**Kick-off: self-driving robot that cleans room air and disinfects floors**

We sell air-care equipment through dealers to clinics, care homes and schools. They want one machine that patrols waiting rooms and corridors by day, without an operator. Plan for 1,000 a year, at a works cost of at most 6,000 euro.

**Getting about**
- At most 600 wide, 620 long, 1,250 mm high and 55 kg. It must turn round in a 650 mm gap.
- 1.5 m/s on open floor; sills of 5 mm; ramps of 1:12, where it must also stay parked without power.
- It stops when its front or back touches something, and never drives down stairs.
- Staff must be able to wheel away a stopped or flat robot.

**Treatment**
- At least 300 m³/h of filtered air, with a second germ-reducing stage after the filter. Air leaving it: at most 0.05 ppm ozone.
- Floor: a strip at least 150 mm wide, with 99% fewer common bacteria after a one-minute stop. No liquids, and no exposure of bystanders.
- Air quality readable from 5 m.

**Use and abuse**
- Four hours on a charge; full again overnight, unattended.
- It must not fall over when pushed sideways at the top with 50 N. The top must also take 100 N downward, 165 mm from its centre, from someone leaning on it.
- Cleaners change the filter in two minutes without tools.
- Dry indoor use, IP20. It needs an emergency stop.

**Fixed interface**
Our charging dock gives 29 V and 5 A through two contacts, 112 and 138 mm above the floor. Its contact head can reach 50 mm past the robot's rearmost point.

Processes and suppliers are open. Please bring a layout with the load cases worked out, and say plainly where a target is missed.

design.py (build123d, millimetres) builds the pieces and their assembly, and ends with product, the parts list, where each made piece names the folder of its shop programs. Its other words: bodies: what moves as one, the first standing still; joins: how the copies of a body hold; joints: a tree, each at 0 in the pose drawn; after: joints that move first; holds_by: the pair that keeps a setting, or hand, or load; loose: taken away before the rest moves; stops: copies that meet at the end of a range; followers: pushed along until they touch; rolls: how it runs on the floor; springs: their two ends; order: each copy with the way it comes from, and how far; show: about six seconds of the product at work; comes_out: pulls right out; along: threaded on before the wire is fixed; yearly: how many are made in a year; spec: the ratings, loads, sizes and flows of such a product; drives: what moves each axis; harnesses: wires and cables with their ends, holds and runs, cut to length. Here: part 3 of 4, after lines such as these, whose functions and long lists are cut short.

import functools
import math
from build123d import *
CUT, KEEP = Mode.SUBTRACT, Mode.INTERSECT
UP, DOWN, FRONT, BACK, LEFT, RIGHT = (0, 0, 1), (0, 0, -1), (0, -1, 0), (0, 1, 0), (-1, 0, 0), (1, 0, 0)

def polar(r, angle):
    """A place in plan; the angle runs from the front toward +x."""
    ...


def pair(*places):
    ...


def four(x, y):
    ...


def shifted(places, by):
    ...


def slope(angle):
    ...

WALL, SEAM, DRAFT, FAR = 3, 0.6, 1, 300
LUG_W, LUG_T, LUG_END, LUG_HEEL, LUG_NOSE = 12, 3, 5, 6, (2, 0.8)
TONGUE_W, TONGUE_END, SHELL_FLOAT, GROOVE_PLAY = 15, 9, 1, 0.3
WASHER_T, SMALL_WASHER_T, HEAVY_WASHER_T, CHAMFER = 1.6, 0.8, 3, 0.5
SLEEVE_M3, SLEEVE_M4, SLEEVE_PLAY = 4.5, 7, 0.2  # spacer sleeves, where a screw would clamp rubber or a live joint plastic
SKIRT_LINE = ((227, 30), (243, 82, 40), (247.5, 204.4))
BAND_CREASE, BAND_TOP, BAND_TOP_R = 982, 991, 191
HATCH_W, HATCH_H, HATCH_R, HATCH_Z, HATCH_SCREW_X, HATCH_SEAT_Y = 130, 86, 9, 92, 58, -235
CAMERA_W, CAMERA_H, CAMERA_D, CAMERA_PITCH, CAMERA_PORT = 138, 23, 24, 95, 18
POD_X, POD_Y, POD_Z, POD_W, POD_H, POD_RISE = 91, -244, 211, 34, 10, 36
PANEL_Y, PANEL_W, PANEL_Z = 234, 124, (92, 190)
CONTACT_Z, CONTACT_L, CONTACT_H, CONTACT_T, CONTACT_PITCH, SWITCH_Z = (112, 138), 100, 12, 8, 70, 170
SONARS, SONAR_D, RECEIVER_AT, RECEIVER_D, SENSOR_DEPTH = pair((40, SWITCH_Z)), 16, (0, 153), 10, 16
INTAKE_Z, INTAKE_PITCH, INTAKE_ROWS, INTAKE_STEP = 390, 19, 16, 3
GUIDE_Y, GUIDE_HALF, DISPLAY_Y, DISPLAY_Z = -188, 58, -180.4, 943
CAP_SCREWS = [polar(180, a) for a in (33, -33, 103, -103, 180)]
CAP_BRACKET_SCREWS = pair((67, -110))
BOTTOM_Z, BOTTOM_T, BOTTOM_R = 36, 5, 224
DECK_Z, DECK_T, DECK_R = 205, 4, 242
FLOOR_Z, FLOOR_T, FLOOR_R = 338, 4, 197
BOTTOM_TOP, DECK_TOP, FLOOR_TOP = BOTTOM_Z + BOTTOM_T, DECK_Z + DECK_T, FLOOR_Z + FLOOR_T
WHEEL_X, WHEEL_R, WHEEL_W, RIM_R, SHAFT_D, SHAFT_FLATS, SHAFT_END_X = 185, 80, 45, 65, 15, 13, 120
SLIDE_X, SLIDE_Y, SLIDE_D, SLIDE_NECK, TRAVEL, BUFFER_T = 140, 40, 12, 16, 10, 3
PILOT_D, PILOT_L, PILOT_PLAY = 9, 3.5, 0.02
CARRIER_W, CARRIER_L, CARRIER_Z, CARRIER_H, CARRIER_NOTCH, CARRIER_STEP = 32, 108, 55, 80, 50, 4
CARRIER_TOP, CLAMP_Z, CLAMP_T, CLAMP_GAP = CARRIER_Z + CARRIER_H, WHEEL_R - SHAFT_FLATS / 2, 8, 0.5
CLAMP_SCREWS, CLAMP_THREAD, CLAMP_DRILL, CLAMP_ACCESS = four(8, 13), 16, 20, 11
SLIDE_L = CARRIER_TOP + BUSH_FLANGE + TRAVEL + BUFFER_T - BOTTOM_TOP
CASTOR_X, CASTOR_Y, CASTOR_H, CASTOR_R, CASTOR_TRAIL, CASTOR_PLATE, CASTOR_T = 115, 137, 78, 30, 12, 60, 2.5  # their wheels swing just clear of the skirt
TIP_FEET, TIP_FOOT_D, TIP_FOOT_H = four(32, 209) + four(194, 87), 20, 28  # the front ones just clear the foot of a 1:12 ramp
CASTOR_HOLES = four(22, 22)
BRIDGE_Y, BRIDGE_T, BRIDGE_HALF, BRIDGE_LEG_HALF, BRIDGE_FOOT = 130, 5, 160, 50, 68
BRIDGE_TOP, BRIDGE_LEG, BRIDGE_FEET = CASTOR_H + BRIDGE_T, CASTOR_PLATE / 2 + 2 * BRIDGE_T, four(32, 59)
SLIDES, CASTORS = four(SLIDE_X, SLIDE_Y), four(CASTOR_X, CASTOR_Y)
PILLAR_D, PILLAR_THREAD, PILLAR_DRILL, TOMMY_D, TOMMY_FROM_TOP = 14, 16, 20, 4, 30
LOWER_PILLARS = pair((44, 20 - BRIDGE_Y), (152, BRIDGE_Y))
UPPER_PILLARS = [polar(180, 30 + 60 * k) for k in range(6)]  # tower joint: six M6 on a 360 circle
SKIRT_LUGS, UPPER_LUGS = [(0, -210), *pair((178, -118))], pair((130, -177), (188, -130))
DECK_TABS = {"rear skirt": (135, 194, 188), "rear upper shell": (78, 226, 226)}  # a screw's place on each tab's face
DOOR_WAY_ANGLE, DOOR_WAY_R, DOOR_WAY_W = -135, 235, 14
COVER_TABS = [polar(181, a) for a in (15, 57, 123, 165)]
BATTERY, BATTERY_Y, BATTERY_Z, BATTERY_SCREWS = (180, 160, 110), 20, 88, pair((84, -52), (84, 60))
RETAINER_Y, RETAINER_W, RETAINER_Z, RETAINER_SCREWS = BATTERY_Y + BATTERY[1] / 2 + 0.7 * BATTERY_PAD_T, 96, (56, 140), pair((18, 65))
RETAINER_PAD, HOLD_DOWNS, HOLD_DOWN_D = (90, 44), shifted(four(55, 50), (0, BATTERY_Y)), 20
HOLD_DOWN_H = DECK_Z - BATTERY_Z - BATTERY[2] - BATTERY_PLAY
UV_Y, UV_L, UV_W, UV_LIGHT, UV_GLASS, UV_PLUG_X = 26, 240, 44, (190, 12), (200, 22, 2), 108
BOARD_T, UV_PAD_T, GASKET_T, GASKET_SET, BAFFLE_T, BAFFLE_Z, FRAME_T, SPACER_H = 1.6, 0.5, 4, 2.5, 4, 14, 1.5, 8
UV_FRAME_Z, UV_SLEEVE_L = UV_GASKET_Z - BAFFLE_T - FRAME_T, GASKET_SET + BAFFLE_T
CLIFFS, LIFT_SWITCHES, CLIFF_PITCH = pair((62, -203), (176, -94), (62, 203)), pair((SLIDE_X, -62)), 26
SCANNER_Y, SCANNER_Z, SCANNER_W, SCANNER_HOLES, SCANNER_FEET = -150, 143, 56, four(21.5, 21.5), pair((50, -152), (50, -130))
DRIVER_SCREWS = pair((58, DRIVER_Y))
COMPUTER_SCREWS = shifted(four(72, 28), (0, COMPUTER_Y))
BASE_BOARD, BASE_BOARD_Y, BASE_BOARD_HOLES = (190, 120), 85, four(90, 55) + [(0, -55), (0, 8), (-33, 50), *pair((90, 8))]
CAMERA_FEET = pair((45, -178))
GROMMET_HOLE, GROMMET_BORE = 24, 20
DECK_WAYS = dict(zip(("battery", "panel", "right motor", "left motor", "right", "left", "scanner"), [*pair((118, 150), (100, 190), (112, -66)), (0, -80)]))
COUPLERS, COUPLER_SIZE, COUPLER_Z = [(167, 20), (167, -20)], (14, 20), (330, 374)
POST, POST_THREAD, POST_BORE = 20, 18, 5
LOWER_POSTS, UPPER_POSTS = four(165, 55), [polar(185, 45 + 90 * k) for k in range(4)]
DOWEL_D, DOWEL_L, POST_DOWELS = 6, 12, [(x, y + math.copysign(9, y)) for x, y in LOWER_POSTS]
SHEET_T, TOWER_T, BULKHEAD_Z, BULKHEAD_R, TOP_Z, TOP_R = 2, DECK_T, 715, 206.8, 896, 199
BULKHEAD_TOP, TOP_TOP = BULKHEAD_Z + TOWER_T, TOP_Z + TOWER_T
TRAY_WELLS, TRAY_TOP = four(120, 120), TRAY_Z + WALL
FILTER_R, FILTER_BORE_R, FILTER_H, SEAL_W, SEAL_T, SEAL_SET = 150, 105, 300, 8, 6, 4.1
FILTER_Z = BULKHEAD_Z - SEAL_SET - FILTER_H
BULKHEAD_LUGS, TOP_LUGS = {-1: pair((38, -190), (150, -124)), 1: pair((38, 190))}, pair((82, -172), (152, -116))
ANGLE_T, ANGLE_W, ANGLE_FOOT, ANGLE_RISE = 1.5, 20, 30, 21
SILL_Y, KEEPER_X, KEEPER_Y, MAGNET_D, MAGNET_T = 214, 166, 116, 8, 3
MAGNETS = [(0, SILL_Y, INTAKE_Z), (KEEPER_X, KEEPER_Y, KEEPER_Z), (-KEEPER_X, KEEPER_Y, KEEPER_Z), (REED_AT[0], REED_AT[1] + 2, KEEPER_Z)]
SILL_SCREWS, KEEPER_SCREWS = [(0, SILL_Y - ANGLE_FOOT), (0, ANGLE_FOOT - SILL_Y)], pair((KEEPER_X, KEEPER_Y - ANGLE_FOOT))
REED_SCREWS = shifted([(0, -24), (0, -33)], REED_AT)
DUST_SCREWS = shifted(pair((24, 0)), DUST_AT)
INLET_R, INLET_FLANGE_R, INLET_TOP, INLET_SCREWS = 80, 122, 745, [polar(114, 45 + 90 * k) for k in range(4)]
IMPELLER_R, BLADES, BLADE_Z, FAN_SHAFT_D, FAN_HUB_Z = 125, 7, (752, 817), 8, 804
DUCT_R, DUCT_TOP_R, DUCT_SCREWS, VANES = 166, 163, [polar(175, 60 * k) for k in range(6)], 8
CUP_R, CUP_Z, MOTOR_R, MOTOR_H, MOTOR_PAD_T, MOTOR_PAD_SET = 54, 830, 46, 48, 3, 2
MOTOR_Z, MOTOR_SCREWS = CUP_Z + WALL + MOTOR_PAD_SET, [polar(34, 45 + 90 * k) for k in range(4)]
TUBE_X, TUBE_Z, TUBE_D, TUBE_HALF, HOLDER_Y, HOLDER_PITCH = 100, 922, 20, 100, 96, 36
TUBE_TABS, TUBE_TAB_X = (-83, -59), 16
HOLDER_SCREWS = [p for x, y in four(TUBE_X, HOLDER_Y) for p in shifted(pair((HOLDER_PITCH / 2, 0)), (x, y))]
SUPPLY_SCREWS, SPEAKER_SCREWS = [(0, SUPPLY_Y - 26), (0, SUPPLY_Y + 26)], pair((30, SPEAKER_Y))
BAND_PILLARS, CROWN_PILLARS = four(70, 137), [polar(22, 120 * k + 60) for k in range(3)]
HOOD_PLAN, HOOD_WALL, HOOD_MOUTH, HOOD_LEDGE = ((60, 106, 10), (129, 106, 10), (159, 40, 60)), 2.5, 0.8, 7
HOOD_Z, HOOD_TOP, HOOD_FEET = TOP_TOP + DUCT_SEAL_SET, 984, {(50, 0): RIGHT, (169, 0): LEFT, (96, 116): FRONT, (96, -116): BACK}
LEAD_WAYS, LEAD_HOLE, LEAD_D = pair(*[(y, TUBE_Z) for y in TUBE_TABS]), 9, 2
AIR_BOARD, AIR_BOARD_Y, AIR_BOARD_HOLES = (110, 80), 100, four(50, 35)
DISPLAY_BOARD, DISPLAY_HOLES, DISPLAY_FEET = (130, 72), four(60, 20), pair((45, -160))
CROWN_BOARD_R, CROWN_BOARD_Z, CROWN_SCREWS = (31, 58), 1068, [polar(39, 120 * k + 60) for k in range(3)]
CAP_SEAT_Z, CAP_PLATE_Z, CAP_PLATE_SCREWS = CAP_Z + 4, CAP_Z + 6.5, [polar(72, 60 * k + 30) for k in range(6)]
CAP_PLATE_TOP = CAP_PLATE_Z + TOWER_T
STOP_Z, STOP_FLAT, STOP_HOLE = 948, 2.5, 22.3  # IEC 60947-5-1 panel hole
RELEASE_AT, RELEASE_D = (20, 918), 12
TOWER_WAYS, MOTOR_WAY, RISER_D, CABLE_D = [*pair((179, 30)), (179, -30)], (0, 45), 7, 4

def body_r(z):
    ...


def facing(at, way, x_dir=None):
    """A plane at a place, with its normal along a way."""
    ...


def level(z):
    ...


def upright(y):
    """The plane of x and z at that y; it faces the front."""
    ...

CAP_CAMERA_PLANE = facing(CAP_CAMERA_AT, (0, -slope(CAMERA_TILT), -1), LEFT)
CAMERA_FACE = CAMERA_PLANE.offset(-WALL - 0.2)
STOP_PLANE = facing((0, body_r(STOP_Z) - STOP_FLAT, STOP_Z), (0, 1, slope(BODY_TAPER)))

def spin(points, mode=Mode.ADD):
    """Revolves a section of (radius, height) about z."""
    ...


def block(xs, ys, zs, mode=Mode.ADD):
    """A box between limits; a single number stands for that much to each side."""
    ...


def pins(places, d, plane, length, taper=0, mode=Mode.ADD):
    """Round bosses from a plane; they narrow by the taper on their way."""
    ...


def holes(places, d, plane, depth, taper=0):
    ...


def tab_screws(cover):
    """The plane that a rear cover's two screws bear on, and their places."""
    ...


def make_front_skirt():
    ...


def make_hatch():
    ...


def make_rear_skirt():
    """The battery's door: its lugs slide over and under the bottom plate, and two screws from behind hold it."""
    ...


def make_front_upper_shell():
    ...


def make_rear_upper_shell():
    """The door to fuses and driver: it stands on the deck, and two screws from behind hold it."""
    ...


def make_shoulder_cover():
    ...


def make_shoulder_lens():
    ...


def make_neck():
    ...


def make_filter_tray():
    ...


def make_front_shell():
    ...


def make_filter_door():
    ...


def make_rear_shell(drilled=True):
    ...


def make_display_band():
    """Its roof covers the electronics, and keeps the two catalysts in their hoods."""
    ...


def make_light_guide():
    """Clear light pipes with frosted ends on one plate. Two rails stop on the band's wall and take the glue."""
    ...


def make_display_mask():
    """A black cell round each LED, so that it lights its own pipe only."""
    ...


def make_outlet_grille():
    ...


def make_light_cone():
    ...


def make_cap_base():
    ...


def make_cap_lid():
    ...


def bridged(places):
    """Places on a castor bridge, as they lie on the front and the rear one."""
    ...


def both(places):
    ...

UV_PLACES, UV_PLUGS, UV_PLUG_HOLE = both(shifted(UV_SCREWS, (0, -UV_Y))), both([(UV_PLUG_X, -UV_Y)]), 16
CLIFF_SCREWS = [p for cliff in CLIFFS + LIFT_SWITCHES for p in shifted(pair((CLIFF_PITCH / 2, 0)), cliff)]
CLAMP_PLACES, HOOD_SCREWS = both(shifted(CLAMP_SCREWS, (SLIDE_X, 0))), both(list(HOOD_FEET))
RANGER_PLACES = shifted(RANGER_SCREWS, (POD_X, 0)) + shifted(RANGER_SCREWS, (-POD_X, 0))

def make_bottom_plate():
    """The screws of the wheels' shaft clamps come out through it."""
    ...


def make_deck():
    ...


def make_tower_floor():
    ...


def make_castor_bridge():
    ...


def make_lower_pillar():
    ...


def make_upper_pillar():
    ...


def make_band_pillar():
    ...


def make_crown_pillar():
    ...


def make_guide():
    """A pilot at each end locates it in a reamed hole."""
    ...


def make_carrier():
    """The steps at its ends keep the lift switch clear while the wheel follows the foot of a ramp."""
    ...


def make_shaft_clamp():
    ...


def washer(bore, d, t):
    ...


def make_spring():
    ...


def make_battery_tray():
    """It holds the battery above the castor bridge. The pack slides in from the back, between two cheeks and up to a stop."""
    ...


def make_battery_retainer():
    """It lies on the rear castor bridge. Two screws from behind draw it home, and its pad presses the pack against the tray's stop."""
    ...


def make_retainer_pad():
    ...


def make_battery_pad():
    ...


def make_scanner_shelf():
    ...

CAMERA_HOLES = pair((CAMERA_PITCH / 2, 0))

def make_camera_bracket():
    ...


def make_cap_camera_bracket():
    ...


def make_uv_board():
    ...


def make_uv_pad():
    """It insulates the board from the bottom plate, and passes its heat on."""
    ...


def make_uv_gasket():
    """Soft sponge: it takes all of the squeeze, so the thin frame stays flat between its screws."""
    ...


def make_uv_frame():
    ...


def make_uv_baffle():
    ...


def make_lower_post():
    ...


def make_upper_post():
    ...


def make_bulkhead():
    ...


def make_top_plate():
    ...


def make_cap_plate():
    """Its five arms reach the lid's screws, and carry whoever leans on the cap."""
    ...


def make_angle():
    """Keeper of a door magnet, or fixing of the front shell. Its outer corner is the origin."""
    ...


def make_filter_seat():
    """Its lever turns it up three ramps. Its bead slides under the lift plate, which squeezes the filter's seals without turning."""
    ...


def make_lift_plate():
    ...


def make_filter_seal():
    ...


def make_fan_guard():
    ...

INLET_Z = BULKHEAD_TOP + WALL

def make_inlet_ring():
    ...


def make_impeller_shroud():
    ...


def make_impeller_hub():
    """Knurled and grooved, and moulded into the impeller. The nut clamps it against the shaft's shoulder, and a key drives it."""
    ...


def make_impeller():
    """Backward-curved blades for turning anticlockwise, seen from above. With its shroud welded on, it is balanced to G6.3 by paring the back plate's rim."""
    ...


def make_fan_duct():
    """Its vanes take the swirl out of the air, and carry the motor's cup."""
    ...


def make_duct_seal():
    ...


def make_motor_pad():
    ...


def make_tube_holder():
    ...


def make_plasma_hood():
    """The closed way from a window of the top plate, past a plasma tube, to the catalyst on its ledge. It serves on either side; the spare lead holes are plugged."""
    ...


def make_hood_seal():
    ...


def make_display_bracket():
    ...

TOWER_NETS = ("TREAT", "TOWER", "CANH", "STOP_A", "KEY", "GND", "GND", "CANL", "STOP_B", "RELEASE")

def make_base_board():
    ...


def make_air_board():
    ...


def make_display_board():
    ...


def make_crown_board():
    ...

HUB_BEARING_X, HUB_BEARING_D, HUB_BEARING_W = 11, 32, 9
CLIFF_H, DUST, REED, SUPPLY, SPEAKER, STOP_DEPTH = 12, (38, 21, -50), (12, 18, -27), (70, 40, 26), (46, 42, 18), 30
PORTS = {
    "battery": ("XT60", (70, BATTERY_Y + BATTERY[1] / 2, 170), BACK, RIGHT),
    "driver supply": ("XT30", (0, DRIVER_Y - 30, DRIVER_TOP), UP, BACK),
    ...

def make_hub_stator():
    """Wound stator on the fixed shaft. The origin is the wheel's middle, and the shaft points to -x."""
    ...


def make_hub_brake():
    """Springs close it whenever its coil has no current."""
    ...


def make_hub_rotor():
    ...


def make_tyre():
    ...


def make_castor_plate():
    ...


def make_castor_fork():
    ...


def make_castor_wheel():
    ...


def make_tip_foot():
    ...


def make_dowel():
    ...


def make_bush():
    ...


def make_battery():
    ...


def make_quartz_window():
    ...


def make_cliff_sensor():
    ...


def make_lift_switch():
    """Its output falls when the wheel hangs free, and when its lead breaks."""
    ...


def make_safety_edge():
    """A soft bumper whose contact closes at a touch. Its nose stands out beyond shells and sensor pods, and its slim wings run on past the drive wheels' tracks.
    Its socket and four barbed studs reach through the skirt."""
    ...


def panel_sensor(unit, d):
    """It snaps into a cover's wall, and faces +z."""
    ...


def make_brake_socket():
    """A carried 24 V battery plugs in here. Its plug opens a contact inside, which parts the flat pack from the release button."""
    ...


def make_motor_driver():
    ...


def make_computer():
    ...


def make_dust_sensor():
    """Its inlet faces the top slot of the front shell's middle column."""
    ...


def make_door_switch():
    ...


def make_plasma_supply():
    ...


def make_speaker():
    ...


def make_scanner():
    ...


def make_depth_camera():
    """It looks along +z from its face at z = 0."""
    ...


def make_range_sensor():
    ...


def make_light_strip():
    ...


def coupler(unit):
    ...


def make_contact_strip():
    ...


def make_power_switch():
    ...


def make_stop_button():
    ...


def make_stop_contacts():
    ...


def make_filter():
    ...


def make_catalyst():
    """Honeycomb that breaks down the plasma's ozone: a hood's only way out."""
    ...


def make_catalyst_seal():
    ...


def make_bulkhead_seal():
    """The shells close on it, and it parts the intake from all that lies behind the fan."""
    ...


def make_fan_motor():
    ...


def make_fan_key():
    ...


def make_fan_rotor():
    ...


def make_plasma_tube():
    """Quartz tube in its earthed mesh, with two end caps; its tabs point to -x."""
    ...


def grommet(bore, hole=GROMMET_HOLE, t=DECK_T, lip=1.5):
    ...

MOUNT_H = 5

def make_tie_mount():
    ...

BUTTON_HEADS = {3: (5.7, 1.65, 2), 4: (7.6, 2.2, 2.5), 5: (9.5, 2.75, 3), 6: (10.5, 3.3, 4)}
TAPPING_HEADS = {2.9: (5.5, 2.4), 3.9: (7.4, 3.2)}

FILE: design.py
@functools.cache
def screw(name):
    kind, size = name.split()
    d, length = (float(v) for v in size.lstrip("M").split("x"))
    with BuildPart() as part:
        if kind == "TAPPING":
            across, high = TAPPING_HEADS[d]
            spin([(0, -length), (0.1 * d, -length), (d / 2, 0.8 * d - length), (d / 2, 0), (across / 2, 0), (across / 2, 0.55 * high), (across / 3, high), (0, high)])
            block(0.4 * d, 0.1 * d, (0.4 * high, high), CUT)
            block(0.1 * d, 0.4 * d, (0.4 * high, high), CUT)
        else:
            across, high, key = BUTTON_HEADS[d] if kind == "ISO7380" else (10, 6, 5)
            crown = [(across / 2, 0.15 * high), (0.45 * across, 0.4 * high), (0.21 * across, high)] if kind == "ISO7380" else [(across / 2, 0.9 * high), (0.45 * across, high)]
            spin([(0, -length), (0.4 * d, -length), (d / 2, 0.1 * d - length), (d / 2, 0), (across / 2, 0), *crown, (0, high)])
            with BuildSketch(level(high)):
                RegularPolygon(key / 2, 6, major_radius=False)
            extrude(amount=-0.58 * high, mode=CUT)
    return part.part


NUTS = {"ISO7040 M6": (6, 10, 5.2, 1.8), "ISO4032 M3": (3, 5.5, 2.4, 0)}  # thread, flats, height, locking collar
RINGS = {"ISO7089 M6": (6.4, 12, WASHER_T), "ISO7089 M4": (4.3, 9, SMALL_WASHER_T), "spacer sleeve 3.2 x 4.5 x 6.5": (3.2, SLEEVE_M3, UV_SLEEVE_L),
         "heavy washer DIN 7349, 6.4 x 17 x 3": (6.4, 17, HEAVY_WASHER_T), "spacer sleeve 4.3 x 7 x 3": (4.3, SLEEVE_M4, WALL), "spacer sleeve 4.3 x 7 x 5": (4.3, SLEEVE_M4, MOTOR_Z - CUP_Z)}


def nut(name):
    d, flats, high, collar = NUTS[name]
    with BuildPart() as part:
        with BuildSketch():
            RegularPolygon(flats / 2, 6, major_radius=False)
        extrude(amount=high)
        if collar:
            pins([(0, 0)], 0.94 * flats, level(high), collar, 18)
        holes([(0, 0)], d, level(0), high + collar)
    return part.part


# Places

def place(at=(0, 0, 0), way=UP, x_dir=None):
    return Location(facing(at, way, x_dir))


def spread(places, z, way=UP):
    return [place((x, y, z), way) for x, y in places]


def on(plane, places, way=1):
    return [place(plane.from_local_coords(p), plane.z_dir * way) for p in places]


HOME, HALF_TURN = Location(), Rot(0, 0, 180)
SIDES, ENDS = (HOME, HALF_TURN), (("front", -1), ("rear", 1))  # the right side comes first
CARRIERS, WHEELS = [s * Pos(SLIDE_X, 0, 0) for s in SIDES], [s * Pos(WHEEL_X, 0, WHEEL_R) for s in SIDES]
UV_BARS = [s * Pos(0, -UV_Y, 0) for s in SIDES]
GUIDES = both([(SLIDE_X, -SLIDE_Y), (SLIDE_X, SLIDE_Y)])
BASE_BOARD_PLANE = facing((0, BASE_BOARD_Y, DECK_TOP + SPACER_H), UP)
AIR_BOARD_PLANE = facing((0, AIR_BOARD_Y, TOP_TOP + SPACER_H), UP)
DISPLAY_PLANE = facing((0, DISPLAY_Y, DISPLAY_Z), FRONT)
BOARD_SEATS = {"base board": (BASE_BOARD_PLANE, BASE_BOARD_HOLES), "air board": (AIR_BOARD_PLANE, AIR_BOARD_HOLES), "display board": (DISPLAY_PLANE, DISPLAY_HOLES)}
GROMMETS = spread(DECK_WAYS.values(), DECK_Z) + spread([*TOWER_WAYS, MOTOR_WAY], TOP_Z) + spread([(0, 0)], CAP_PLATE_Z)
LEAD_X = HOOD_PLAN[0][0] - HOOD_WALL + (TUBE_Z - HOOD_Z) * slope(DRAFT)
LEAD_GROMMETS, BLIND_GROMMETS = ([place((side * LEAD_X, end * y, TUBE_Z), (side, 0, 0)) for side in (1, -1) for y in TUBE_TABS] for end in (1, -1))
RELEASE_PLACE, FEED_PLACE = [place((x, body_r(z) - STOP_FLAT, z), STOP_PLANE.z_dir) for x, z in pair(RELEASE_AT)]
ANGLES = [place((0, SILL_Y, TRAY_TOP)), place((0, -SILL_Y, TRAY_TOP), UP, LEFT), *[place((x, KEEPER_Y, BULKHEAD_Z), DOWN, LEFT) for x in (KEEPER_X, -KEEPER_X)]]
RECEIVER_PLACE, *SONAR_PLACES = on(upright(PANEL_Y), [RECEIVER_AT, *SONARS], -1)
CONTACT_SCREWS, TERMINAL_Y = pair(*[(CONTACT_PITCH / 2, z) for z in CONTACT_Z]), PANEL_Y - WALL - SMALL_WASHER_T


def skirt_mount(angle, z, rising):
    """A tie mount inside the rear skirt, for a cable that rises or that runs level."""
    (r0, z0, _), (r1, z1) = SKIRT_LINE[1:]
    lean, (x, y) = (r1 - r0) / (z1 - z0), polar(1, angle)
    return ("Rear skirt-1", (*polar(r0 + (z - z0) * lean - WALL - 0.15, angle), z), tuple(Vector(-x, -y, lean).normalized()), (x * lean, y * lean, 1) if rising else (-y, x, 0))


# Cable tie mounts: the piece that each is stuck on, its place, the way it faces, and the way the cable runs
MOUNTS = {
    "left UV": ("Bottom plate-1", (-107, -20, BOTTOM_TOP), UP, FRONT),
    "rear cliff": ("Castor bridge-2", (0, 187, BOTTOM_TOP + BRIDGE_T), UP, RIGHT),
    "rear bridge": ("Castor bridge-2", (-150, 149, BRIDGE_TOP), UP, BACK),
    "cap": ("Cap plate-1", (0, -56, CAP_PLATE_TOP), UP, FRONT),
    "right light": ("Tower floor-1", (128, 92, FLOOR_Z), DOWN, RIGHT),
    "left light rear": ("Tower floor-1", (-132, 62, FLOOR_Z), DOWN, FRONT),
    "left light front": ("Tower floor-1", (-132, -74, FLOOR_Z), DOWN, FRONT),
    **{f"{hand} {job}": (plate, (side * x, y, z), UP, (side * along[0], *along[1:])) for hand, side in (("right", 1), ("left", -1)) for job, plate, (x, y, z), along in (
        ("motor", "Castor bridge-2", (110, 118, BRIDGE_TOP), BACK), ("cliff", "Castor bridge-1", (150, -116, BRIDGE_TOP), RIGHT), ("nose", "Castor bridge-1", (71, -140, BRIDGE_TOP), FRONT),
        ("floor", "Deck-1", (114, 0, DECK_TOP), FRONT), ("range rear", "Deck-1", (88, -40, DECK_TOP), FRONT), ("range front", "Deck-1", (108, -135, DECK_TOP), FRONT),
        ("top", "Top plate-1", (42, 17, TOP_TOP), FRONT), ("riser", "Top plate-1", (160, 80, TOP_TOP), (-1, 2, 0)))},
    "camera riser": ("Top plate-1", (160, -80, TOP_TOP), UP, (-1, -2, 0)),
    "dust side": ("Bulkhead-1", (-170, -88, BULKHEAD_Z), DOWN, (1, -1, 0)),
    "dust front": ("Bulkhead-1", (-62, -160, BULKHEAD_Z), DOWN, (3, -1, 0)),
    "rear panel": ("Deck-1", (-136, 64, DECK_TOP), UP, RIGHT),
    "skirt low": skirt_mount(-156, 130, False),
    "skirt high": skirt_mount(DOOR_WAY_ANGLE, 182, True),
}

# Fasteners: for each size, the places of its copies by what they hold
# Screws that join metal to metal get thread locker, which is left off the joins
FASTENERS = {
    "Screw M6x16": ("ISO7380 M6x16", {
        "guide feet": spread(GUIDES, BOTTOM_Z - HEAVY_WASHER_T, DOWN), "guide heads": spread(GUIDES, DECK_TOP + HEAVY_WASHER_T),
        "front pillar feet": spread(LOWER_PILLARS[:2], CASTOR_H, DOWN), "rear pillar feet": spread(LOWER_PILLARS[2:], CASTOR_H, DOWN),
        "deck": spread(LOWER_PILLARS, DECK_TOP), "upper pillar feet": spread(UPPER_PILLARS, DECK_Z, DOWN), "tower floor": spread(UPPER_PILLARS, FLOOR_TOP),
        "lower post feet": spread(LOWER_POSTS, FLOOR_Z, DOWN), "bulkhead": spread(LOWER_POSTS, BULKHEAD_TOP), "upper post feet": spread(UPPER_POSTS, BULKHEAD_Z, DOWN),
        "top plate": spread(UPPER_POSTS, TOP_TOP), "top pillar feet": spread(BAND_PILLARS + CROWN_PILLARS, TOP_Z, DOWN),
        "grille": spread(BAND_PILLARS, BAND_TOP + WALL + WASHER_T), "cap": spread(CROWN_PILLARS, CAP_PLATE_TOP)}),
    "Screw M6x20": ("ISO4762 M6x20", {f"{name} clamp": [carrier * p for p in spread(CLAMP_SCREWS, CLAMP_Z - CLAMP_T, DOWN)] for name, carrier in zip(("right", "left"), CARRIERS)}),
    "Screw M5x8": ("ISO7380 M5x8", {
        "front castors": spread([p for c in CASTORS[:2] for p in shifted(CASTOR_HOLES, c)], CASTOR_H - CASTOR_T, DOWN),
        "rear castors": spread([p for c in CASTORS[2:] for p in shifted(CASTOR_HOLES, c)], CASTOR_H - CASTOR_T, DOWN),
        "battery tray": spread(BATTERY_SCREWS, BOTTOM_TOP + SHEET_T), "filter tray": spread(TRAY_WELLS, FLOOR_TOP + WALL),
        "battery retainer": on(upright(BRIDGE_Y + BRIDGE_LEG + SHEET_T), RETAINER_SCREWS, -1)}),
    "Screw M5x10": ("ISO7380 M5x10", {"bridges": spread(bridged(BRIDGE_FEET), BOTTOM_TOP + BRIDGE_T)}),

    "Screw M4x10": ("ISO7380 M4x10", {
        "fan motor": spread(MOTOR_SCREWS, CUP_Z - SMALL_WASHER_T, DOWN), "contacts": on(upright(TERMINAL_Y), CONTACT_SCREWS), "inlet": spread(INLET_SCREWS, INLET_Z + WALL),
        **{f"{end} waist": spread(BULKHEAD_LUGS[side], BULKHEAD_Z - LUG_T - 2 * SHELL_FLOAT, DOWN) for end, side in ENDS}, "hoods": spread(HOOD_SCREWS, HOOD_Z + WALL)}),
    "Screw M4x8": ("ISO7380 M4x8", {
        "front skirt": spread(SKIRT_LUGS, BOTTOM_Z - LUG_T, DOWN), "front upper shell": spread(UPPER_LUGS, DECK_TOP + LUG_T), **{cover: on(*tab_screws(cover), -1) for cover in DECK_TABS},
        "shoulder covers": spread(both(COVER_TABS), FLOOR_TOP + WALL), "duct": spread(DUCT_SCREWS, BULKHEAD_TOP + 4), "tube holders": spread(HOLDER_SCREWS, TOP_TOP + WALL),
        "shell tops": spread(both(TOP_LUGS), TOP_TOP + LUG_T)}),
    "Screw M4x6": ("ISO7380 M4x6", {
        "scanner shelf": spread(SCANNER_FEET, BRIDGE_TOP + SHEET_T), "driver": spread(DRIVER_SCREWS, DECK_TOP + 2), "computer": spread(COMPUTER_SCREWS, DECK_TOP + 2),
        "camera bracket": spread(CAMERA_FEET, DECK_TOP + SHEET_T), "keepers": spread(KEEPER_SCREWS, BULKHEAD_Z - ANGLE_T, DOWN),
        "supply and speaker": spread(SUPPLY_SCREWS + SPEAKER_SCREWS, TOP_TOP + 2),
        "display bracket": spread(DISPLAY_FEET, TOP_TOP + ANGLE_T)}),
    "Screw M3x14": ("ISO7380 M3x14", {"UV bars": spread(UV_PLACES, UV_FRAME_Z, DOWN)}),
    "Screw M3x12": ("ISO7380 M3x12", {"cap lid": spread(CAP_SCREWS, CAP_SEAT_Z, DOWN)}),
    "Screw M3x8": ("ISO7380 M3x8", {
        "range sensors": spread(RANGER_PLACES, DECK_TOP + 4), "cap bracket": spread(CAP_BRACKET_SCREWS, CAP_SEAT_Z, DOWN),
        "hatch": on(upright(HATCH_SEAT_Y), [(HATCH_SCREW_X, HATCH_Z)])}),
    "Screw M3x6": ("ISO7380 M3x6", {
        "cliff sensors": spread(CLIFF_SCREWS, BOTTOM_TOP + 2), "scanner": spread(shifted(SCANNER_HOLES, (0, SCANNER_Y)), SCANNER_Z - SHEET_T, DOWN),
        "camera": on(CAMERA_FACE.offset(-CAMERA_D - SHEET_T), CAMERA_HOLES, -1), "cap camera": on(CAP_CAMERA_PLANE.offset(-CAMERA_D - ANGLE_T), CAMERA_HOLES, -1),
        "air sensors": spread(REED_SCREWS + DUST_SCREWS, BULKHEAD_Z - 2, DOWN),
        **{name: on(plane.offset(BOARD_T), places) for name, (plane, places) in BOARD_SEATS.items()}}),
    "Board spacer": ("hex spacer M3x8, male and female", {f"{name} spacers": on(plane.offset(-SPACER_H), places) for name, (plane, places) in BOARD_SEATS.items()}),
    "Plastics screw 4": ("TAPPING 3.9x9.5", {"sills": spread(SILL_SCREWS, TRAY_TOP + ANGLE_T), "shell foot": [place((0, ANGLE_T - SILL_Y, INTAKE_Z), BACK)]}),
    "Plastics screw 3": ("TAPPING 2.9x9.5", {"crown board": spread(CROWN_SCREWS, CROWN_BOARD_Z - BOARD_T, DOWN)}),
    "Plastics screw 4 long": ("TAPPING 3.9x13", {"cap plate": spread(CAP_PLATE_SCREWS, CAP_PLATE_TOP)}),
    "Fan nut": ("ISO7040 M6", {"impeller nut": [place((0, 0, FAN_HUB_Z - WASHER_T), DOWN)]}),
    "Nut M3": ("ISO4032 M3", {"cap bracket nuts": spread(CAP_BRACKET_SCREWS, CAP_PLATE_Z + ANGLE_T), "display nuts": on(DISPLAY_PLANE.offset(-SPACER_H - ANGLE_T), DISPLAY_HOLES, -1)}),
    "Washer": ("ISO7089 M6", {"impeller washer": [place((0, 0, FAN_HUB_Z), DOWN)], "grille washers": spread(BAND_PILLARS, BAND_TOP + WALL)}),
    "Heavy washer": ("heavy washer DIN 7349, 6.4 x 17 x 3", {"guide foot washers": spread(GUIDES, BOTTOM_Z, DOWN), "guide head washers": spread(GUIDES, DECK_TOP)}),
    "Small washer": ("ISO7089 M4", {"motor washers": spread(MOTOR_SCREWS, CUP_Z, DOWN), "contact washers": on(upright(PANEL_Y - WALL), CONTACT_SCREWS)}),
    "UV sleeve": ("spacer sleeve 3.2 x 4.5 x 6.5", {"UV sleeves": spread(UV_PLACES, BOTTOM_Z - UV_PAD_T - BOARD_T, DOWN)}),
    "Contact sleeve": ("spacer sleeve 4.3 x 7 x 3", {"contact sleeves": on(upright(PANEL_Y), CONTACT_SCREWS)}),
    "Fan sleeve": ("spacer sleeve 4.3 x 7 x 5", {"motor sleeves": spread(MOTOR_SCREWS, MOTOR_Z, DOWN)}),
    "Shell sleeve": ("spacer sleeve 4.3 x 7 x 5", {f"{end} waist sleeves": spread(BULKHEAD_LUGS[side], BULKHEAD_Z, DOWN) for end, side in ENDS}),
}


def make_board_spacer():
    with BuildPart() as part:
        with BuildSketch():
            RegularPolygon(2.5, 6, major_radius=False)
        extrude(amount=SPACER_H)
        pins([(0, 0)], 3, level(0), -4)
        holes([(0, 0)], 3, level(SPACER_H), -6)
    return part.part


def fasteners(name):
    standard, uses = FASTENERS[name]
    if standard in NUTS:
        piece = nut(standard)
    elif standard in RINGS:
        piece = washer(*RINGS[standard])
    else:
        piece = make_board_spacer() if name == "Board spacer" else screw(standard)
    return [at * piece for places in uses.values() for at in places]


def copies(piece, places):
    return [at * piece for at in places]


if __name__ == "__main__":
    assembly = Compound(children=[
        HOME * make_bottom_plate(),  # Bottom plate-1
        *copies(make_uv_pad(), UV_BARS),  # UV pad
        *copies(make_uv_board(), [bar * place((0, 0, BOTTOM_Z - UV_PAD_T), DOWN) for bar in UV_BARS]),  # UV board
        *copies(make_uv_gasket(), UV_BARS),  # UV gasket
        *copies(make_quartz_window(), UV_BARS),  # Quartz window
        *copies(make_uv_baffle(), UV_BARS),  # UV baffle
        *copies(make_uv_frame(), UV_BARS),  # UV frame
        *copies(make_cliff_sensor(), spread(CLIFFS, 0)),  # Cliff sensor
        *copies(make_lift_switch(), spread(LIFT_SWITCHES, 0)),  # Lift switch
        *copies(make_castor_bridge(), [s * Pos(0, -BRIDGE_Y, 0) for s in SIDES]),  # Castor bridge
        *copies(make_castor_plate(), spread(CASTORS, 0)),  # Castor plate
        *copies(make_castor_fork(), spread(CASTORS, 0)),  # Castor fork
        *copies(make_castor_wheel(), spread(shifted(CASTORS, (0, CASTOR_TRAIL)), CASTOR_R)),  # Castor wheel
        *copies(make_tip_foot(), spread(TIP_FEET, BOTTOM_Z)),  # Anti-tip foot
        *copies(make_lower_pillar(), spread(LOWER_PILLARS, BRIDGE_TOP)),  # Lower pillar
        *copies(make_guide(), spread(GUIDES, BOTTOM_TOP - PILOT_L)),  # Guide
        *copies(washer(SLIDE_D - 0.5, SLIDE_NECK, BUFFER_T), spread(GUIDES, BOTTOM_TOP) + spread(GUIDES, BOTTOM_TOP + SLIDE_L - BUFFER_T)),  # Buffer
        *copies(make_spring(), spread(GUIDES, CARRIER_TOP)),  # Spring
        *copies(make_carrier(), CARRIERS),  # Carrier
        *copies(make_bush(), spread(GUIDES, CARRIER_TOP) + spread(GUIDES, CARRIER_Z, DOWN)),  # Bush
        *copies(make_shaft_clamp(), CARRIERS),  # Shaft clamp
        *copies(make_hub_stator(), WHEELS),  # Hub stator
        *copies(make_hub_brake(), WHEELS),  # Hub brake
        *copies(make_hub_rotor(), WHEELS),  # Hub rotor
        *copies(washer(SHAFT_D, HUB_BEARING_D, HUB_BEARING_W), [w * place((s * HUB_BEARING_X, 0, 0), (s, 0, 0)) for w in WHEELS for s in (1, -1)]),  # Hub bearing
        *copies(make_tyre(), WHEELS),  # Tyre
        HOME * make_battery_tray(),  # Battery tray-1
        HOME * make_battery_pad(),  # Battery pad-1
        HOME * make_battery(),  # Battery-1
        HOME * make_battery_retainer(),  # Battery retainer-1
        place((0, RETAINER_Y, RETAINER_Z[1] - 2 - RETAINER_PAD[1] / 2), FRONT) * make_retainer_pad(),  # Retainer pad-1
        *copies(washer(0, HOLD_DOWN_D, -HOLD_DOWN_H), spread(HOLD_DOWNS, DECK_Z)),  # Battery hold-down
        HOME * make_motor_driver(),  # Motor driver-1
        HOME * make_scanner_shelf(),  # Scanner shelf-1
        Pos(0, SCANNER_Y, 0) * make_scanner(),  # Scanner-1
        HOME * make_deck(),  # Deck-1
        *copies(grommet(GROMMET_BORE), GROMMETS),  # Grommet
        *copies(make_upper_pillar(), spread(UPPER_PILLARS, DECK_TOP)),  # Upper pillar
        Location(BASE_BOARD_PLANE) * make_base_board(),  # Base board-1
        HOME * make_computer(),  # Computer-1
        HOME * make_camera_bracket(),  # Camera bracket-1
        *copies(make_depth_camera(), [Location(CAMERA_FACE), Location(CAP_CAMERA_PLANE)]),  # Depth camera
        *copies(make_range_sensor(), spread(pair((POD_X, 0)), 0)),  # Range sensor
        HOME * make_tower_floor(),  # Tower floor-1
        *copies(make_dowel(), spread(POST_DOWELS, FLOOR_Z)),  # Dowel
        Pos(*COUPLERS[0]) * coupler("tower"),  # Tower connector-1
        Pos(*COUPLERS[1]) * coupler("USB"),  # USB coupler-1
        HOME * make_front_skirt(),  # Front skirt-1
        HOME * make_hatch(),  # Hatch-1
        HOME * make_rear_skirt(),  # Rear skirt-1
        *copies(make_safety_edge(), SIDES),  # Safety edge
        *copies(panel_sensor("sonar", SONAR_D), SONAR_PLACES),  # Sonar
        RECEIVER_PLACE * panel_sensor("receiver", RECEIVER_D),  # Dock receiver-1
        *copies(make_contact_strip(), [Pos(0, PANEL_Y, z) for z in CONTACT_Z]),  # Contact strip
        place((0, PANEL_Y, SWITCH_Z), BACK) * make_power_switch(),  # Power switch-1
        HOME * make_front_upper_shell(),  # Front upper shell-1
        HOME * make_rear_upper_shell(),  # Rear upper shell-1
        *copies(make_shoulder_cover(), SIDES),  # Shoulder cover
        *copies(make_shoulder_lens(), SIDES),  # Shoulder lens
        *copies(make_light_strip(), SIDES),  # Light strip
        HOME * make_neck(),  # Neck-1
        HOME * make_filter_tray(),  # Filter tray-1
        HOME * make_filter_seat(),  # Filter seat-1
        HOME * make_lift_plate(),  # Lift plate-1
        HOME * make_filter(),  # Filter-1
        *copies(make_filter_seal(), [place((0, 0, FILTER_Z), DOWN), place((0, 0, FILTER_Z + FILTER_H))]),  # Filter seal
        *copies(make_lower_post(), spread(LOWER_POSTS, FLOOR_TOP)),  # Lower post
        HOME * make_bulkhead(),  # Bulkhead-1
        Pos(0, 0, BULKHEAD_Z) * make_bulkhead_seal(),  # Bulkhead seal-1
        *copies(grommet(RISER_D), spread(TOWER_WAYS[:1], BULKHEAD_Z)),  # Riser grommet
        *copies(grommet(CABLE_D), spread(TOWER_WAYS[1:], BULKHEAD_Z)),  # Cable grommet
        *copies(make_angle(), ANGLES),  # Angle
        HOME * make_dust_sensor(),  # Dust sensor-1
        HOME * make_door_switch(),  # Door switch-1
        *copies(make_upper_post(), [p * Rot(0, 0, 45) for p in spread(UPPER_POSTS, BULKHEAD_TOP)]),  # Upper post
        HOME * make_fan_guard(),  # Fan guard-1
        HOME * make_inlet_ring(),  # Inlet ring-1
        HOME * make_fan_duct(),  # Fan duct-1
        HOME * make_motor_pad(),  # Motor pad-1
        Pos(0, 0, MOTOR_Z) * make_fan_motor(),  # Fan motor-1
        HOME * make_fan_rotor(),  # Fan rotor-1
        HOME * make_fan_key(),  # Fan key-1
        Pos(0, 0, FAN_HUB_Z) * make_impeller_hub(),  # Impeller hub-1
        HOME * make_impeller(),  # Impeller-1
        HOME * make_impeller_shroud(),  # Impeller shroud-1
        HOME * make_top_plate(),  # Top plate-1
        place((0, 0, TOP_Z), DOWN) * make_duct_seal(),  # Duct seal-1
        *copies(make_band_pillar(), spread(BAND_PILLARS, TOP_TOP)),  # Band pillar
        *copies(make_crown_pillar(), spread(CROWN_PILLARS, TOP_TOP)),  # Crown pillar
        *copies(make_tube_holder(), spread(four(TUBE_X, HOLDER_Y), 0)),  # Tube holder
        *copies(make_plasma_tube(), [place((TUBE_X, 0, TUBE_Z)), place((-TUBE_X, 0, TUBE_Z), DOWN, LEFT)]),  # Plasma tube
        HOME * make_plasma_supply(),  # Plasma supply-1
        HOME * make_speaker(),  # Speaker-1
        Location(AIR_BOARD_PLANE) * make_air_board(),  # Air board-1
        HOME * make_display_bracket(),  # Display bracket-1
        Location(DISPLAY_PLANE) * make_display_board(),  # Display board-1
        Location(DISPLAY_PLANE) * make_display_mask(),  # Display mask-1
        *copies(make_hood_seal(), SIDES),  # Hood seal
        *copies(make_plasma_hood(), SIDES),  # Plasma hood
        *copies(grommet(LEAD_D, LEAD_HOLE, HOOD_WALL, 1), LEAD_GROMMETS),  # Lead grommet
        *copies(grommet(0, LEAD_HOLE, HOOD_WALL, 1), BLIND_GROMMETS),  # Blind grommet
        *copies(make_catalyst(), SIDES),  # Ozone catalyst
        *copies(make_catalyst_seal(), SIDES),  # Catalyst seal
        HOME * make_front_shell(),  # Front shell-1
        HOME * make_rear_shell(),  # Rear shell-1
        HOME * make_filter_door(),  # Filter door-1
        *copies(washer(0, MAGNET_D, MAGNET_T), [place(at, BACK) for at in MAGNETS]),  # Magnet
        HOME * make_display_band(),  # Display band-1
        HOME * make_light_guide(),  # Light guide-1
        Location(STOP_PLANE) * make_stop_button(),  # Stop button-1
        Location(STOP_PLANE) * make_stop_contacts(),  # Stop contacts-1
        RELEASE_PLACE * panel_sensor("release", RELEASE_D),  # Brake release button-1
        FEED_PLACE * make_brake_socket(),  # Brake socket-1
        HOME * make_outlet_grille(),  # Outlet grille-1
        HOME * make_light_cone(),  # Light cone-1
        HOME * make_cap_base(),  # Cap base-1
        HOME * make_cap_plate(),  # Cap plate-1
        place((0, 0, CROWN_BOARD_Z), DOWN, LEFT) * make_crown_board(),  # Crown board-1
        HOME * make_cap_camera_bracket(),  # Cap camera bracket-1
        HOME * make_cap_lid(),  # Cap lid-1
        *copies(washer(3, 4, -4), [*spread(CAP_SCREWS, CAP_PLATE_TOP, DOWN), place((HATCH_SCREW_X, HATCH_SEAT_Y + 2.5, HATCH_Z), FRONT)]),  # Insert
        *copies(make_tie_mount(), [place(at, way, Vector(along).cross(Vector(way))) for _, at, way, along in MOUNTS.values()]),  # Tie mount
        *fasteners("Screw M6x16"),  # Screw M6x16
        *fasteners("Screw M6x20"),  # Screw M6x20
        *fasteners("Screw M5x8"),  # Screw M5x8
        *fasteners("Screw M5x10"),  # Screw M5x10
        *fasteners("Screw M4x10"),  # Screw M4x10
        *fasteners("Screw M4x8"),  # Screw M4x8
        *fasteners("Screw M4x6"),  # Screw M4x6
        *fasteners("Screw M3x14"),  # Screw M3x14
        *fasteners("Screw M3x12"),  # Screw M3x12
        *fasteners("Screw M3x8"),  # Screw M3x8
        *fasteners("Screw M3x6"),  # Screw M3x6
        *fasteners("Board spacer"),  # Board spacer
        *fasteners("Plastics screw 4"),  # Plastics screw 4
        *fasteners("Plastics screw 3"),  # Plastics screw 3
        *fasteners("Plastics screw 4 long"),  # Plastics screw 4 long
        *fasteners("Fan nut"),  # Fan nut
        *fasteners("Nut M3"),  # Nut M3
        *fasteners("Washer"),  # Washer
        *fasteners("Small washer"),  # Small washer
        *fasteners("Heavy washer"),  # Heavy washer
        *fasteners("UV sleeve"),  # UV sleeve
        *fasteners("Contact sleeve"),  # Contact sleeve
        *fasteners("Fan sleeve"),  # Fan sleeve
        *fasteners("Shell sleeve"),  # Shell sleeve
    ])


# Wiring
# Rails, all from the 25.6 V battery: 15.4 A behind a 20 A fuse. The dock charges it with 29 V 5 A through a 7 A fuse and a diode.
#   SAFE   stop relays K2 and K3 in series   25.6 V  13.6 A  each coil hangs on its own contact of the stop button; precharge relay K5 drops with K3
#   DRIVE  SAFE, 15 A fuse                   25.6 V  10 A    motor driver, and through it hub motors and brakes
#   TREAT  SAFE, 4 A fuse                    25.6 V  2.9 A   as AIR, behind the door switch's relay: fan and plasma supply
#   UV     SAFE, 1 A fuse, lift relay K4     25.6 V  0.7 A   UV bars
#   KEY    battery, 1 A fuse, never switched 25.6 V  0.6 A   power switch and brake release button
#   +24V   main relay K1 (power switch)      25.6 V  1.8 A   feeds TOWER, PC and AUX; K1 drops at 23.7 V, which leaves charge for the brake release
#   TOWER  +24V, 1 A fuse                    25.6 V  0.3 A   air board's logic, crown light, stop and door loops
#   PC     +24V, 3 A fuse                    25.6 V  1.1 A   computer, and through its USB scanner and cameras
#   AUX    +24V, 1.5 A fuse                  25.6 V  0.4 A   light strips and the base board's logic
#   +5V, +3V3  converters on base and air board      1 A     controllers, sensors, display and speaker
# Hub motors with their brakes, Hall sensors and encoders: motor driver, by the motor harnesses; the driver hangs on base board J3 and J5 (Drives, Drive bus).
# The stop button takes the driver's supply and its enable, and the brakes' springs then stop and hold the wheels.
# While the release button beside it is held, KEY reaches the driver's brake release input (air board J7, Tower riser, Tower feed, Drive bus):
# the brakes open and the robot can be wheeled away, also when it is stopped, switched off or run down.
# KEY reaches the button through the brake socket's break contact. A carried 24 V battery, plugged in there with its sleeve positive,
# opens that contact and feeds the button in place of a flat pack; its return is GND on air board J7.
# Front and side cliff sensors, lift switches and front safety edge J9, J10, UV bars J7, J8, rear cliff sensors J11 (floor harnesses);
# range sensors J12, J13; light strips J14, J15; scanner and cameras: computer, by USB cables.
# Dock contacts J2, power switch and rear safety edge J4, sonars and dock receiver J17: by Rear panel and Rear skirt, which part at one plug pair on the deck.
# That plug lies open once the rear upper shell is off, and is pulled before the skirt is moved.
# Fan: its own driver, from air board J2; plasma supply J3 and speaker J8; display J4; crown J5; dust sensor and door switch J6; stop button J7, and on by Tower riser and Tower feed to K2 and K3.

COLOURS = ("red", "black", "yellow", "white", "green", "blue", "orange", "grey")


def plug(port, copy, where=HOME, **more):
    kind, at, out, row = PORTS[port]
    mouth = Plane(where * place(at, out, row))
    return {"on": copy, "by": kind, "at": tuple(mouth.origin), "out": tuple(mouth.z_dir), "row": tuple(mouth.x_dir), **more}


def header(board_name, ref, number=1, **more):
    return {"board": f"{board_name} board-{number}", "ref": ref, **more}


def tie(mount, bundle):
    _, at, way, along = MOUNTS[mount]
    return {"tie": f"Tie mount-{list(MOUNTS).index(mount) + 1}", "at": tuple(Vector(at) + Vector(way) * (MOUNT_H + bundle / 2)), "along": along}


def sealed(copy, at, along):
    """A split grommet that is closed round the laid cable, and grips it."""
    return {"by": copy, "at": at, "along": along, "after": copy}


def bulkhead_grommet(copy, n):
    return sealed(copy, (*TOWER_WAYS[n], BULKHEAD_Z + TOWER_T / 2), UP)


def wires(a, b, nets, size, amps, first=1):
    """One wire for each net, pin to pin; first is the pin that they start from at a."""
    return [[net, f"{a}.{first + k}", f"{b}.{k + 1}", f"{size} {'black' if net == 'GND' else COLOURS[k]}", amps] for k, net in enumerate(nets)]


def through(way, z, rising):
    """Points that lead a run through a grommet in a plate at z."""
    return [(*way, z + 2 + rising * step) for step in (-12, 12)]


def usb(name, after, a, b, run, holds=None):
    return {"name": name, "after": after, "ends": {"a": a, "b": b}, "holds": holds or {}, "runs": [["a", *run, "b"]],
            "cables": [{"kind": "USB cable", "d": 3.6, "from": "a", "to": "b", "amps": 0.5}]}


def motor_harness(hand, n, side):
    signals, way = ("+5V", "GND", "HALL_U", "HALL_V", "HALL_W", "ENC_A", "ENC_B"), DECK_WAYS[f"{hand} motor"]
    return {"name": f"{hand.title()} motor", "after": "Motor driver-1",
            "ends": {"hub": {"on": f"Hub stator-{n}", "by": "lead", "at": (side * SHAFT_END_X, 0, WHEEL_R), "out": (-side, 1, 0)},
                     **{job: plug(f"driver {hand} {job}", "Motor driver-1") for job in ("phases", "brake", "encoder")}},
            "holds": {"t": tie(f"{hand} motor", 7.5), "fork": {"at": (*way, 240), "along": UP}},
            "runs": [{"via": ["hub", 125, (side * 109, 60, 102), "t", 200, (side * 104, 176, 120), *through(way, DECK_Z, 1), "fork"], "cover": "braid"},
                     ["fork", 105, (side * 72, 186, 282), "phases"], ["fork", 95, (side * 72, 196, 272), "brake"], ["fork", 100, (side * 72, 206, 274), "encoder"]],
            "wires": wires("hub", "phases", "UVW", "AWG18 silicone", 5) + wires("hub", "encoder", signals, "AWG28 silicone", 0.05, 4)
                     + wires("hub", "brake", ("BRAKE", "BRAKE_LOW"), "AWG26 silicone", 0.3, 11)}


def sensor_wires(a, *sensors):
    """Supply, return and signal of each sensor (end, signal), on one pin of a after the other."""
    return [wire for k, (b, signal) in enumerate(sensors) for wire in wires(a, b, ("+5V", "GND", signal), "AWG26", 0.02, 1 + 3 * k)]


def cliff_plug(n):
    return plug("cliff", f"Cliff sensor-{n}", Pos(*CLIFFS[n - 1]))


def floor_harness(hand, n, side):
    way, mark = DECK_WAYS[hand], hand[0].upper()
    harness = {"name": f"{hand.title()} floor", "after": "Base board-1",
               "ends": {"uv out": header("Base", f"J{6 + n}"), "sensors": header("Base", f"J{8 + n}"), "uv": header("UV", "J1", n), "front": cliff_plug(n), "cliff": cliff_plug(n + 2),
                        "lift": plug("lift", f"Lift switch-{n}", Pos(*LIFT_SWITCHES[n - 1]))},
               "holds": {"deck": tie(f"{hand} floor", 5), "fork": {"at": (*way, 140), "along": DOWN}, "wing": tie(f"{hand} cliff", 2.5), "nose": tie(f"{hand} nose", 3)},
               "runs": [["uv out", 105, (side * 102, 50, 248), "deck"], ["sensors", 80, (side * 98, 34, 238), "deck"],
                        {"via": ["deck", 145, (way[0], -44, 224), *through(way, DECK_Z, -1)[1:], "fork"], "cover": "tape"},
                        ["fork", 100, (side * 120, -100, 98), "wing"], ["wing", 65, (side * 174, -104, 80), "cliff"], ["fork", 92, (side * 127, -70, 96), "lift"],
                        ["fork", 110, (side * 90, -96, 100), "nose"], ["nose", 90, (side * 65, -188, 84), "front"]],
               "wires": wires("uv out", "uv", ("UV", "UV_LOW"), "AWG26", 0.35) + sensor_wires("sensors", ("cliff", f"CLIFF_{mark}"), ("lift", f"LIFT_{mark}"), ("front", f"CLIFF_F{mark}"))}
    if side > 0:
        harness["ends"]["edge"] = plug("edge", "Safety edge-1")
        harness["runs"] += [["fork", 110, (109, -42, 86), "uv"], ["nose", 135, (78, -176, 104), (84, -204, 84), (80, -192, 56), "edge"]]
        harness["wires"] += wires("sensors", "edge", ("EDGE_F", "GND"), "AWG26", 0.01, 10)
    else:
        harness["holds"]["plate"] = tie("left UV", 2)
        harness["runs"] += [["fork", 120, (-108, -52, 64), "plate"], ["plate", 60, (-107, 14, 56), "uv"]]
    return harness


def range_harness(hand, n, side):
    return {"name": f"{hand.title()} range", "after": f"Range sensor-{n}",
            "ends": {"board": header("Base", f"J{11 + n}"), "sensor": plug("range", f"Range sensor-{n}", Pos(side * POD_X, 0))},
            "holds": {"rear": tie(f"{hand} range rear", 2.5), "front": tie(f"{hand} range front", 2.5)},
            "runs": [["board", 95, (side * 80, 20, 236), (side * 88, -8, 218), "rear", 100, (side * 90, -84, 216), "front", 85, (side * 99, -186, 234), "sensor"]],
            "wires": wires("board", "sensor", ("+5V", "GND", f"RANGE_{hand[0].upper()}"), "AWG26", 0.04)}


def light_harness(hand, n, holds, run):
    return {"name": f"{hand.title()} light", "after": "@tower floor", "ends": {"board": header("Base", f"J{13 + n}"), "strip": plug("strip", f"Light strip-{n}", SIDES[n - 1])},
            "holds": holds, "runs": [["board", *run, "strip"]], "wires": wires("board", "strip", ("AUX", "LIGHT_LOW"), "AWG26", 0.13)}


def tube_leads(hand, n, side):
    return [{"name": f"{hand.title()} tube {net.lower()}", "after": f"Plasma hood-{n}",
             "ends": {"supply": {"on": "Plasma supply-1", "by": "lead", "at": (side * SUPPLY[0] / 2, y, TUBE_Z - 2), "out": (side, 0, 0)},
                      "tab": {"on": f"Plasma tube-{n}", "by": "spade 4.8", "at": (side * (TUBE_X - TUBE_TAB_X), y, TUBE_Z), "out": (-side, 0, 0), "row": BACK}},
             "holds": {"wall": sealed(f"Lead grommet-{number}", (side * (LEAD_X + HOOD_WALL / 2), y, TUBE_Z), (side, 0, 0))},
             "runs": [["supply", 25, "wall", 13, "tab"]], "wires": [[net, "supply.1", "tab.1", f"AWG22 silicone 6000 V {colour}", 0.01]]}
            for number, (y, net, colour) in enumerate(zip(TUBE_TABS, ("HV", "RETURN"), ("red", "white")), 2 * n - 1)]


def tower_wires(a, b):
    loads = {"TREAT": ("AWG20 red", 2.9), "TOWER": ("AWG24 orange", 0.3), "CANH": ("AWG24 yellow", 0.05), "CANL": ("AWG24 green", 0.05),
             "GND": ("AWG20 black", 1.6), "STOP_A": ("AWG24 blue", 0.05), "STOP_B": ("AWG24 white", 0.05), "KEY": ("AWG24 brown", 0.6), "RELEASE": ("AWG24 grey", 0.6)}
    return [[net, f"{a}.{pin}", f"{b}.{pin}", *loads[net]] for pin, net in enumerate(TOWER_NETS, 1)]

def post_ties(n, bundle):
    x, y = LOWER_POSTS[n - 1]
    return {name: {"tie": f"Lower post-{n}", "at": (x + 6, y - math.copysign((POST + bundle) / 2, y), z), "along": UP} for name, z in (("low", 490), ("high", 630))}


def crown_tie(n, toward, z, bundle):
    (x, y), = shifted([polar((PILLAR_D + bundle) / 2, toward)], CROWN_PILLARS[n - 1])
    return {"tie": f"Crown pillar-{n}", "at": (x, y, z), "along": UP}


def dock_ring(n):
    return {"on": f"Screw M4x10-{4 + 2 * n}", "by": "ring M4", "at": (-CONTACT_PITCH / 2, TERMINAL_Y, CONTACT_Z[n - 1]), "out": LEFT, "row": FRONT}


SKIRT_PLUG = {"by": "Micro-Fit 2x8", "at": (polar(DOOR_WAY_R, DOOR_WAY_ANGLE)[0], 112, 228), "row": RIGHT}
SKIRT_WIRES = [["DOCK", "dock.1", "plus.1", "AWG18 red", 5], ["GND", "dock.2", "minus.1", "AWG18 black", 5],
               *wires("key", "edge", ("EDGE_B", "GND"), "AWG26", 0.01), *wires("key", "switch", ("MAIN_COIL", "KEY"), "AWG22", 0.02, 3),
               *sensor_wires("sensors", ("right", "SONAR_R"), ("left", "SONAR_L"), ("receiver", "BEACON"))]

HARNESSES = [
    *[harness for hand, n, side in (("right", 1, 1), ("left", 2, -1))
      for harness in (motor_harness(hand, n, side), floor_harness(hand, n, side), range_harness(hand, n, side), *tube_leads(hand, n, side))],
    {"name": "Battery lead", "after": "Battery-1", "ends": {"pack": plug("battery", "Battery-1"), "board": header("Base", "J1")},
     "runs": [["pack", 230, (88, 144, 164), *through(DECK_WAYS["battery"], DECK_Z, 1), (98, 142, 278), "board"]],
     "wires": [["GND", "pack.1", "board.1", "AWG12 silicone black", 15.4], ["VBAT", "pack.2", "board.2", "AWG12 silicone red", 15.4]]},
    {"name": "Drives", "after": "Base board-1", "ends": {"power": header("Base", "J3"), "supply": plug("driver supply", "Motor driver-1")},
     "runs": [["power", 95, (-20, 140, 276), "supply"]],
     "wires": [["GND", "power.1", "supply.1", "AWG16 silicone black", 10], ["DRIVE", "power.2", "supply.2", "AWG16 silicone red", 10]]},
    {"name": "Drive bus", "after": "Base board-1", "ends": {"can": header("Base", "J5"), "bus": plug("driver bus", "Motor driver-1")},
     "runs": [{"via": ["can", 110, (-44, 130, 272), "bus"], "cover": "twisted"}],
     "wires": [*wires("can", "bus", ("STOP_A", "GND", "CANH", "CANL"), "AWG26", 0.05), ["RELEASE", "can.5", "bus.5", "AWG26 grey", 0.6]]},
    {"name": "Rear floor", "after": "Base board-1",
     "ends": {"sensors": header("Base", "J11"), "right": cliff_plug(5), "left": cliff_plug(6)},
     "holds": {"bridge": tie("rear bridge", 4), "foot": tie("rear cliff", 2.5)},
     "runs": [{"via": ["sensors", 240, (-104, 126, 250), *through(shifted([DECK_WAYS["panel"]], (-4, -4))[0], DECK_Z, -1), (-132, 124, 120), "bridge"], "cover": "tape"},
              ["bridge", 125, (-110, 186, 80), (-68, 202, 72), "left"], ["bridge", 175, (-100, 178, 80), (-44, 186, 62), "foot"], ["foot", 80, (46, 196, 70), "right"]],
     "wires": sensor_wires("sensors", ("right", "CLIFF_BR"), ("left", "CLIFF_BL"))},
    {"name": "Rear panel", "after": "Base board-1",
     "ends": {"dock": header("Base", "J2"), "key": header("Base", "J4"), "sensors": header("Base", "J17"), "pair": {**SKIRT_PLUG, "out": FRONT, "mates": "Rear skirt.pair"}},
     "holds": {"fork": {"at": (-106, 100, 256), "along": FRONT}, "deck": tie("rear panel", 7.5)},
     "runs": [["dock", 100, (-84, 128, 276), "fork"], ["key", 85, (-92, 130, 266), "fork"], ["sensors", 65, (-92, 120, 258), "fork"],
              {"via": ["fork", 74, (-110, 72, 232), "deck", 63, (-162, 72, 224), "pair"], "cover": "tape"}],
     "wires": [[net, board_pin, f"pair.{pin}", *wire] for pin, (net, board_pin, _, *wire) in enumerate(SKIRT_WIRES, 1)]},
    {"name": "Rear skirt", "after": dock_ring(2)["on"],
     "ends": {"pair": {**SKIRT_PLUG, "out": BACK, "mates": "Rear panel.pair", "after": "@rear skirt"}, "minus": dock_ring(1), "plus": dock_ring(2), "edge": plug("edge", "Safety edge-2", HALF_TURN),
              "switch": {"on": "Power switch-1", "by": "spade 4.8", "at": (0, PANEL_Y - 14, SWITCH_Z), "out": FRONT, "row": RIGHT, "pitch": 7},
              "right": plug("sonar", "Sonar-1", SONAR_PLACES[0]), "left": plug("sonar", "Sonar-2", SONAR_PLACES[1]), "receiver": plug("receiver", "Dock receiver-1", RECEIVER_PLACE)},
     "holds": {"high": tie("skirt high", 8), "low": tie("skirt low", 8)},
     "runs": [{"via": ["pair", 85, (-166, 160, 218), "high", 125, (-152, 178, 138), "low"], "cover": "braid"},
              ["low", 60, "minus"], ["low", 54, "plus"], ["low", 130, (-70, 212, 110), (-80, 190, 80), (-86, 188, 54), "edge"], ["low", 140, (-60, 196, 140), (-14, 180, 162), "switch"],
              ["low", 100, (-68, 206, 146), (-46, 194, 168), "left"], ["low", 185, (-40, 200, 128), (32, 186, 156), "right"], ["low", 125, (-50, 204, 134), (-8, 194, 148), "receiver"]],
     "wires": [[net, f"pair.{pin}", unit_pin, *wire] for pin, (net, _, unit_pin, *wire) in enumerate(SKIRT_WIRES, 1)]},
    {"name": "Computer supply", "after": "Computer-1", "ends": {"board": header("Base", "J16"), "pc": plug("computer supply", "Computer-1")},
     "runs": [["board", 105, (54, 32, 254), (86, 20, 250), (86, 2, 239), "pc"]], "wires": wires("board", "pc", ("PC", "GND", "TX", "RX"), "AWG24", 1.1)},
    usb("Scanner cable", "@scanner", plug("scanner", "Scanner-1", Pos(0, SCANNER_Y)), plug("computer scanner", "Computer-1", after="Computer-1"),
        [200, *through(DECK_WAYS["scanner"], DECK_Z, 1), (-4, -104, 244), (-28, -126, 241)]),
    usb("Base camera cable", "@camera", plug("camera", "Depth camera-1", Location(CAMERA_FACE)), plug("computer camera", "Computer-1"), [120, (16, -140, 260)]),
    usb("USB feed", "@tower floor", plug("computer cap", "Computer-1"), plug("USB under", "USB coupler-1", Pos(*COUPLERS[1])), [130, (146, -22, 254)]),
    {"name": "Tower feed", "after": "@tower floor", "ends": {"board": header("Base", "J6"), "joint": plug("tower under", "Tower connector-1", Pos(*COUPLERS[0]))},
     "runs": [{"via": ["board", 145, (126, 50, 278), "joint"], "cover": "twisted"}], "wires": tower_wires("board", "joint")},
    light_harness("right", 1, {"t": tie("right light", 2)}, [135, (92, 98, 310), "t", 120, (152, 104, 310), (150, 136, 286)]),
    light_harness("left", 2, {"rear": tie("left light rear", 2), "front": tie("left light front", 2)}, [145, (-112, 94, 312), "rear", 140, "front", 125, (-142, -108, 308), (-146, -136, 286)]),
    {"name": "Tower riser", "after": "Air board-1", "ends": {"joint": plug("tower over", "Tower connector-1", Pos(*COUPLERS[0])), "board": header("Air", "J1")},
     "holds": {**post_ties(3, 7), "seal": bulkhead_grommet("Riser grommet-1", 0), "top": tie("right riser", 6.5)},
     "runs": [{"via": ["joint", 115, "low", 142, "high", 95, "seal", 255, (*TOWER_WAYS[0], TOP_Z), (174, 48, 918), "top", 175, (136, 118, 924), (100, 121, 944), (66, 120, 956), "board"], "cover": "braid"}],
     "wires": tower_wires("joint", "board")},  # the CAN pair is twisted inside the braid
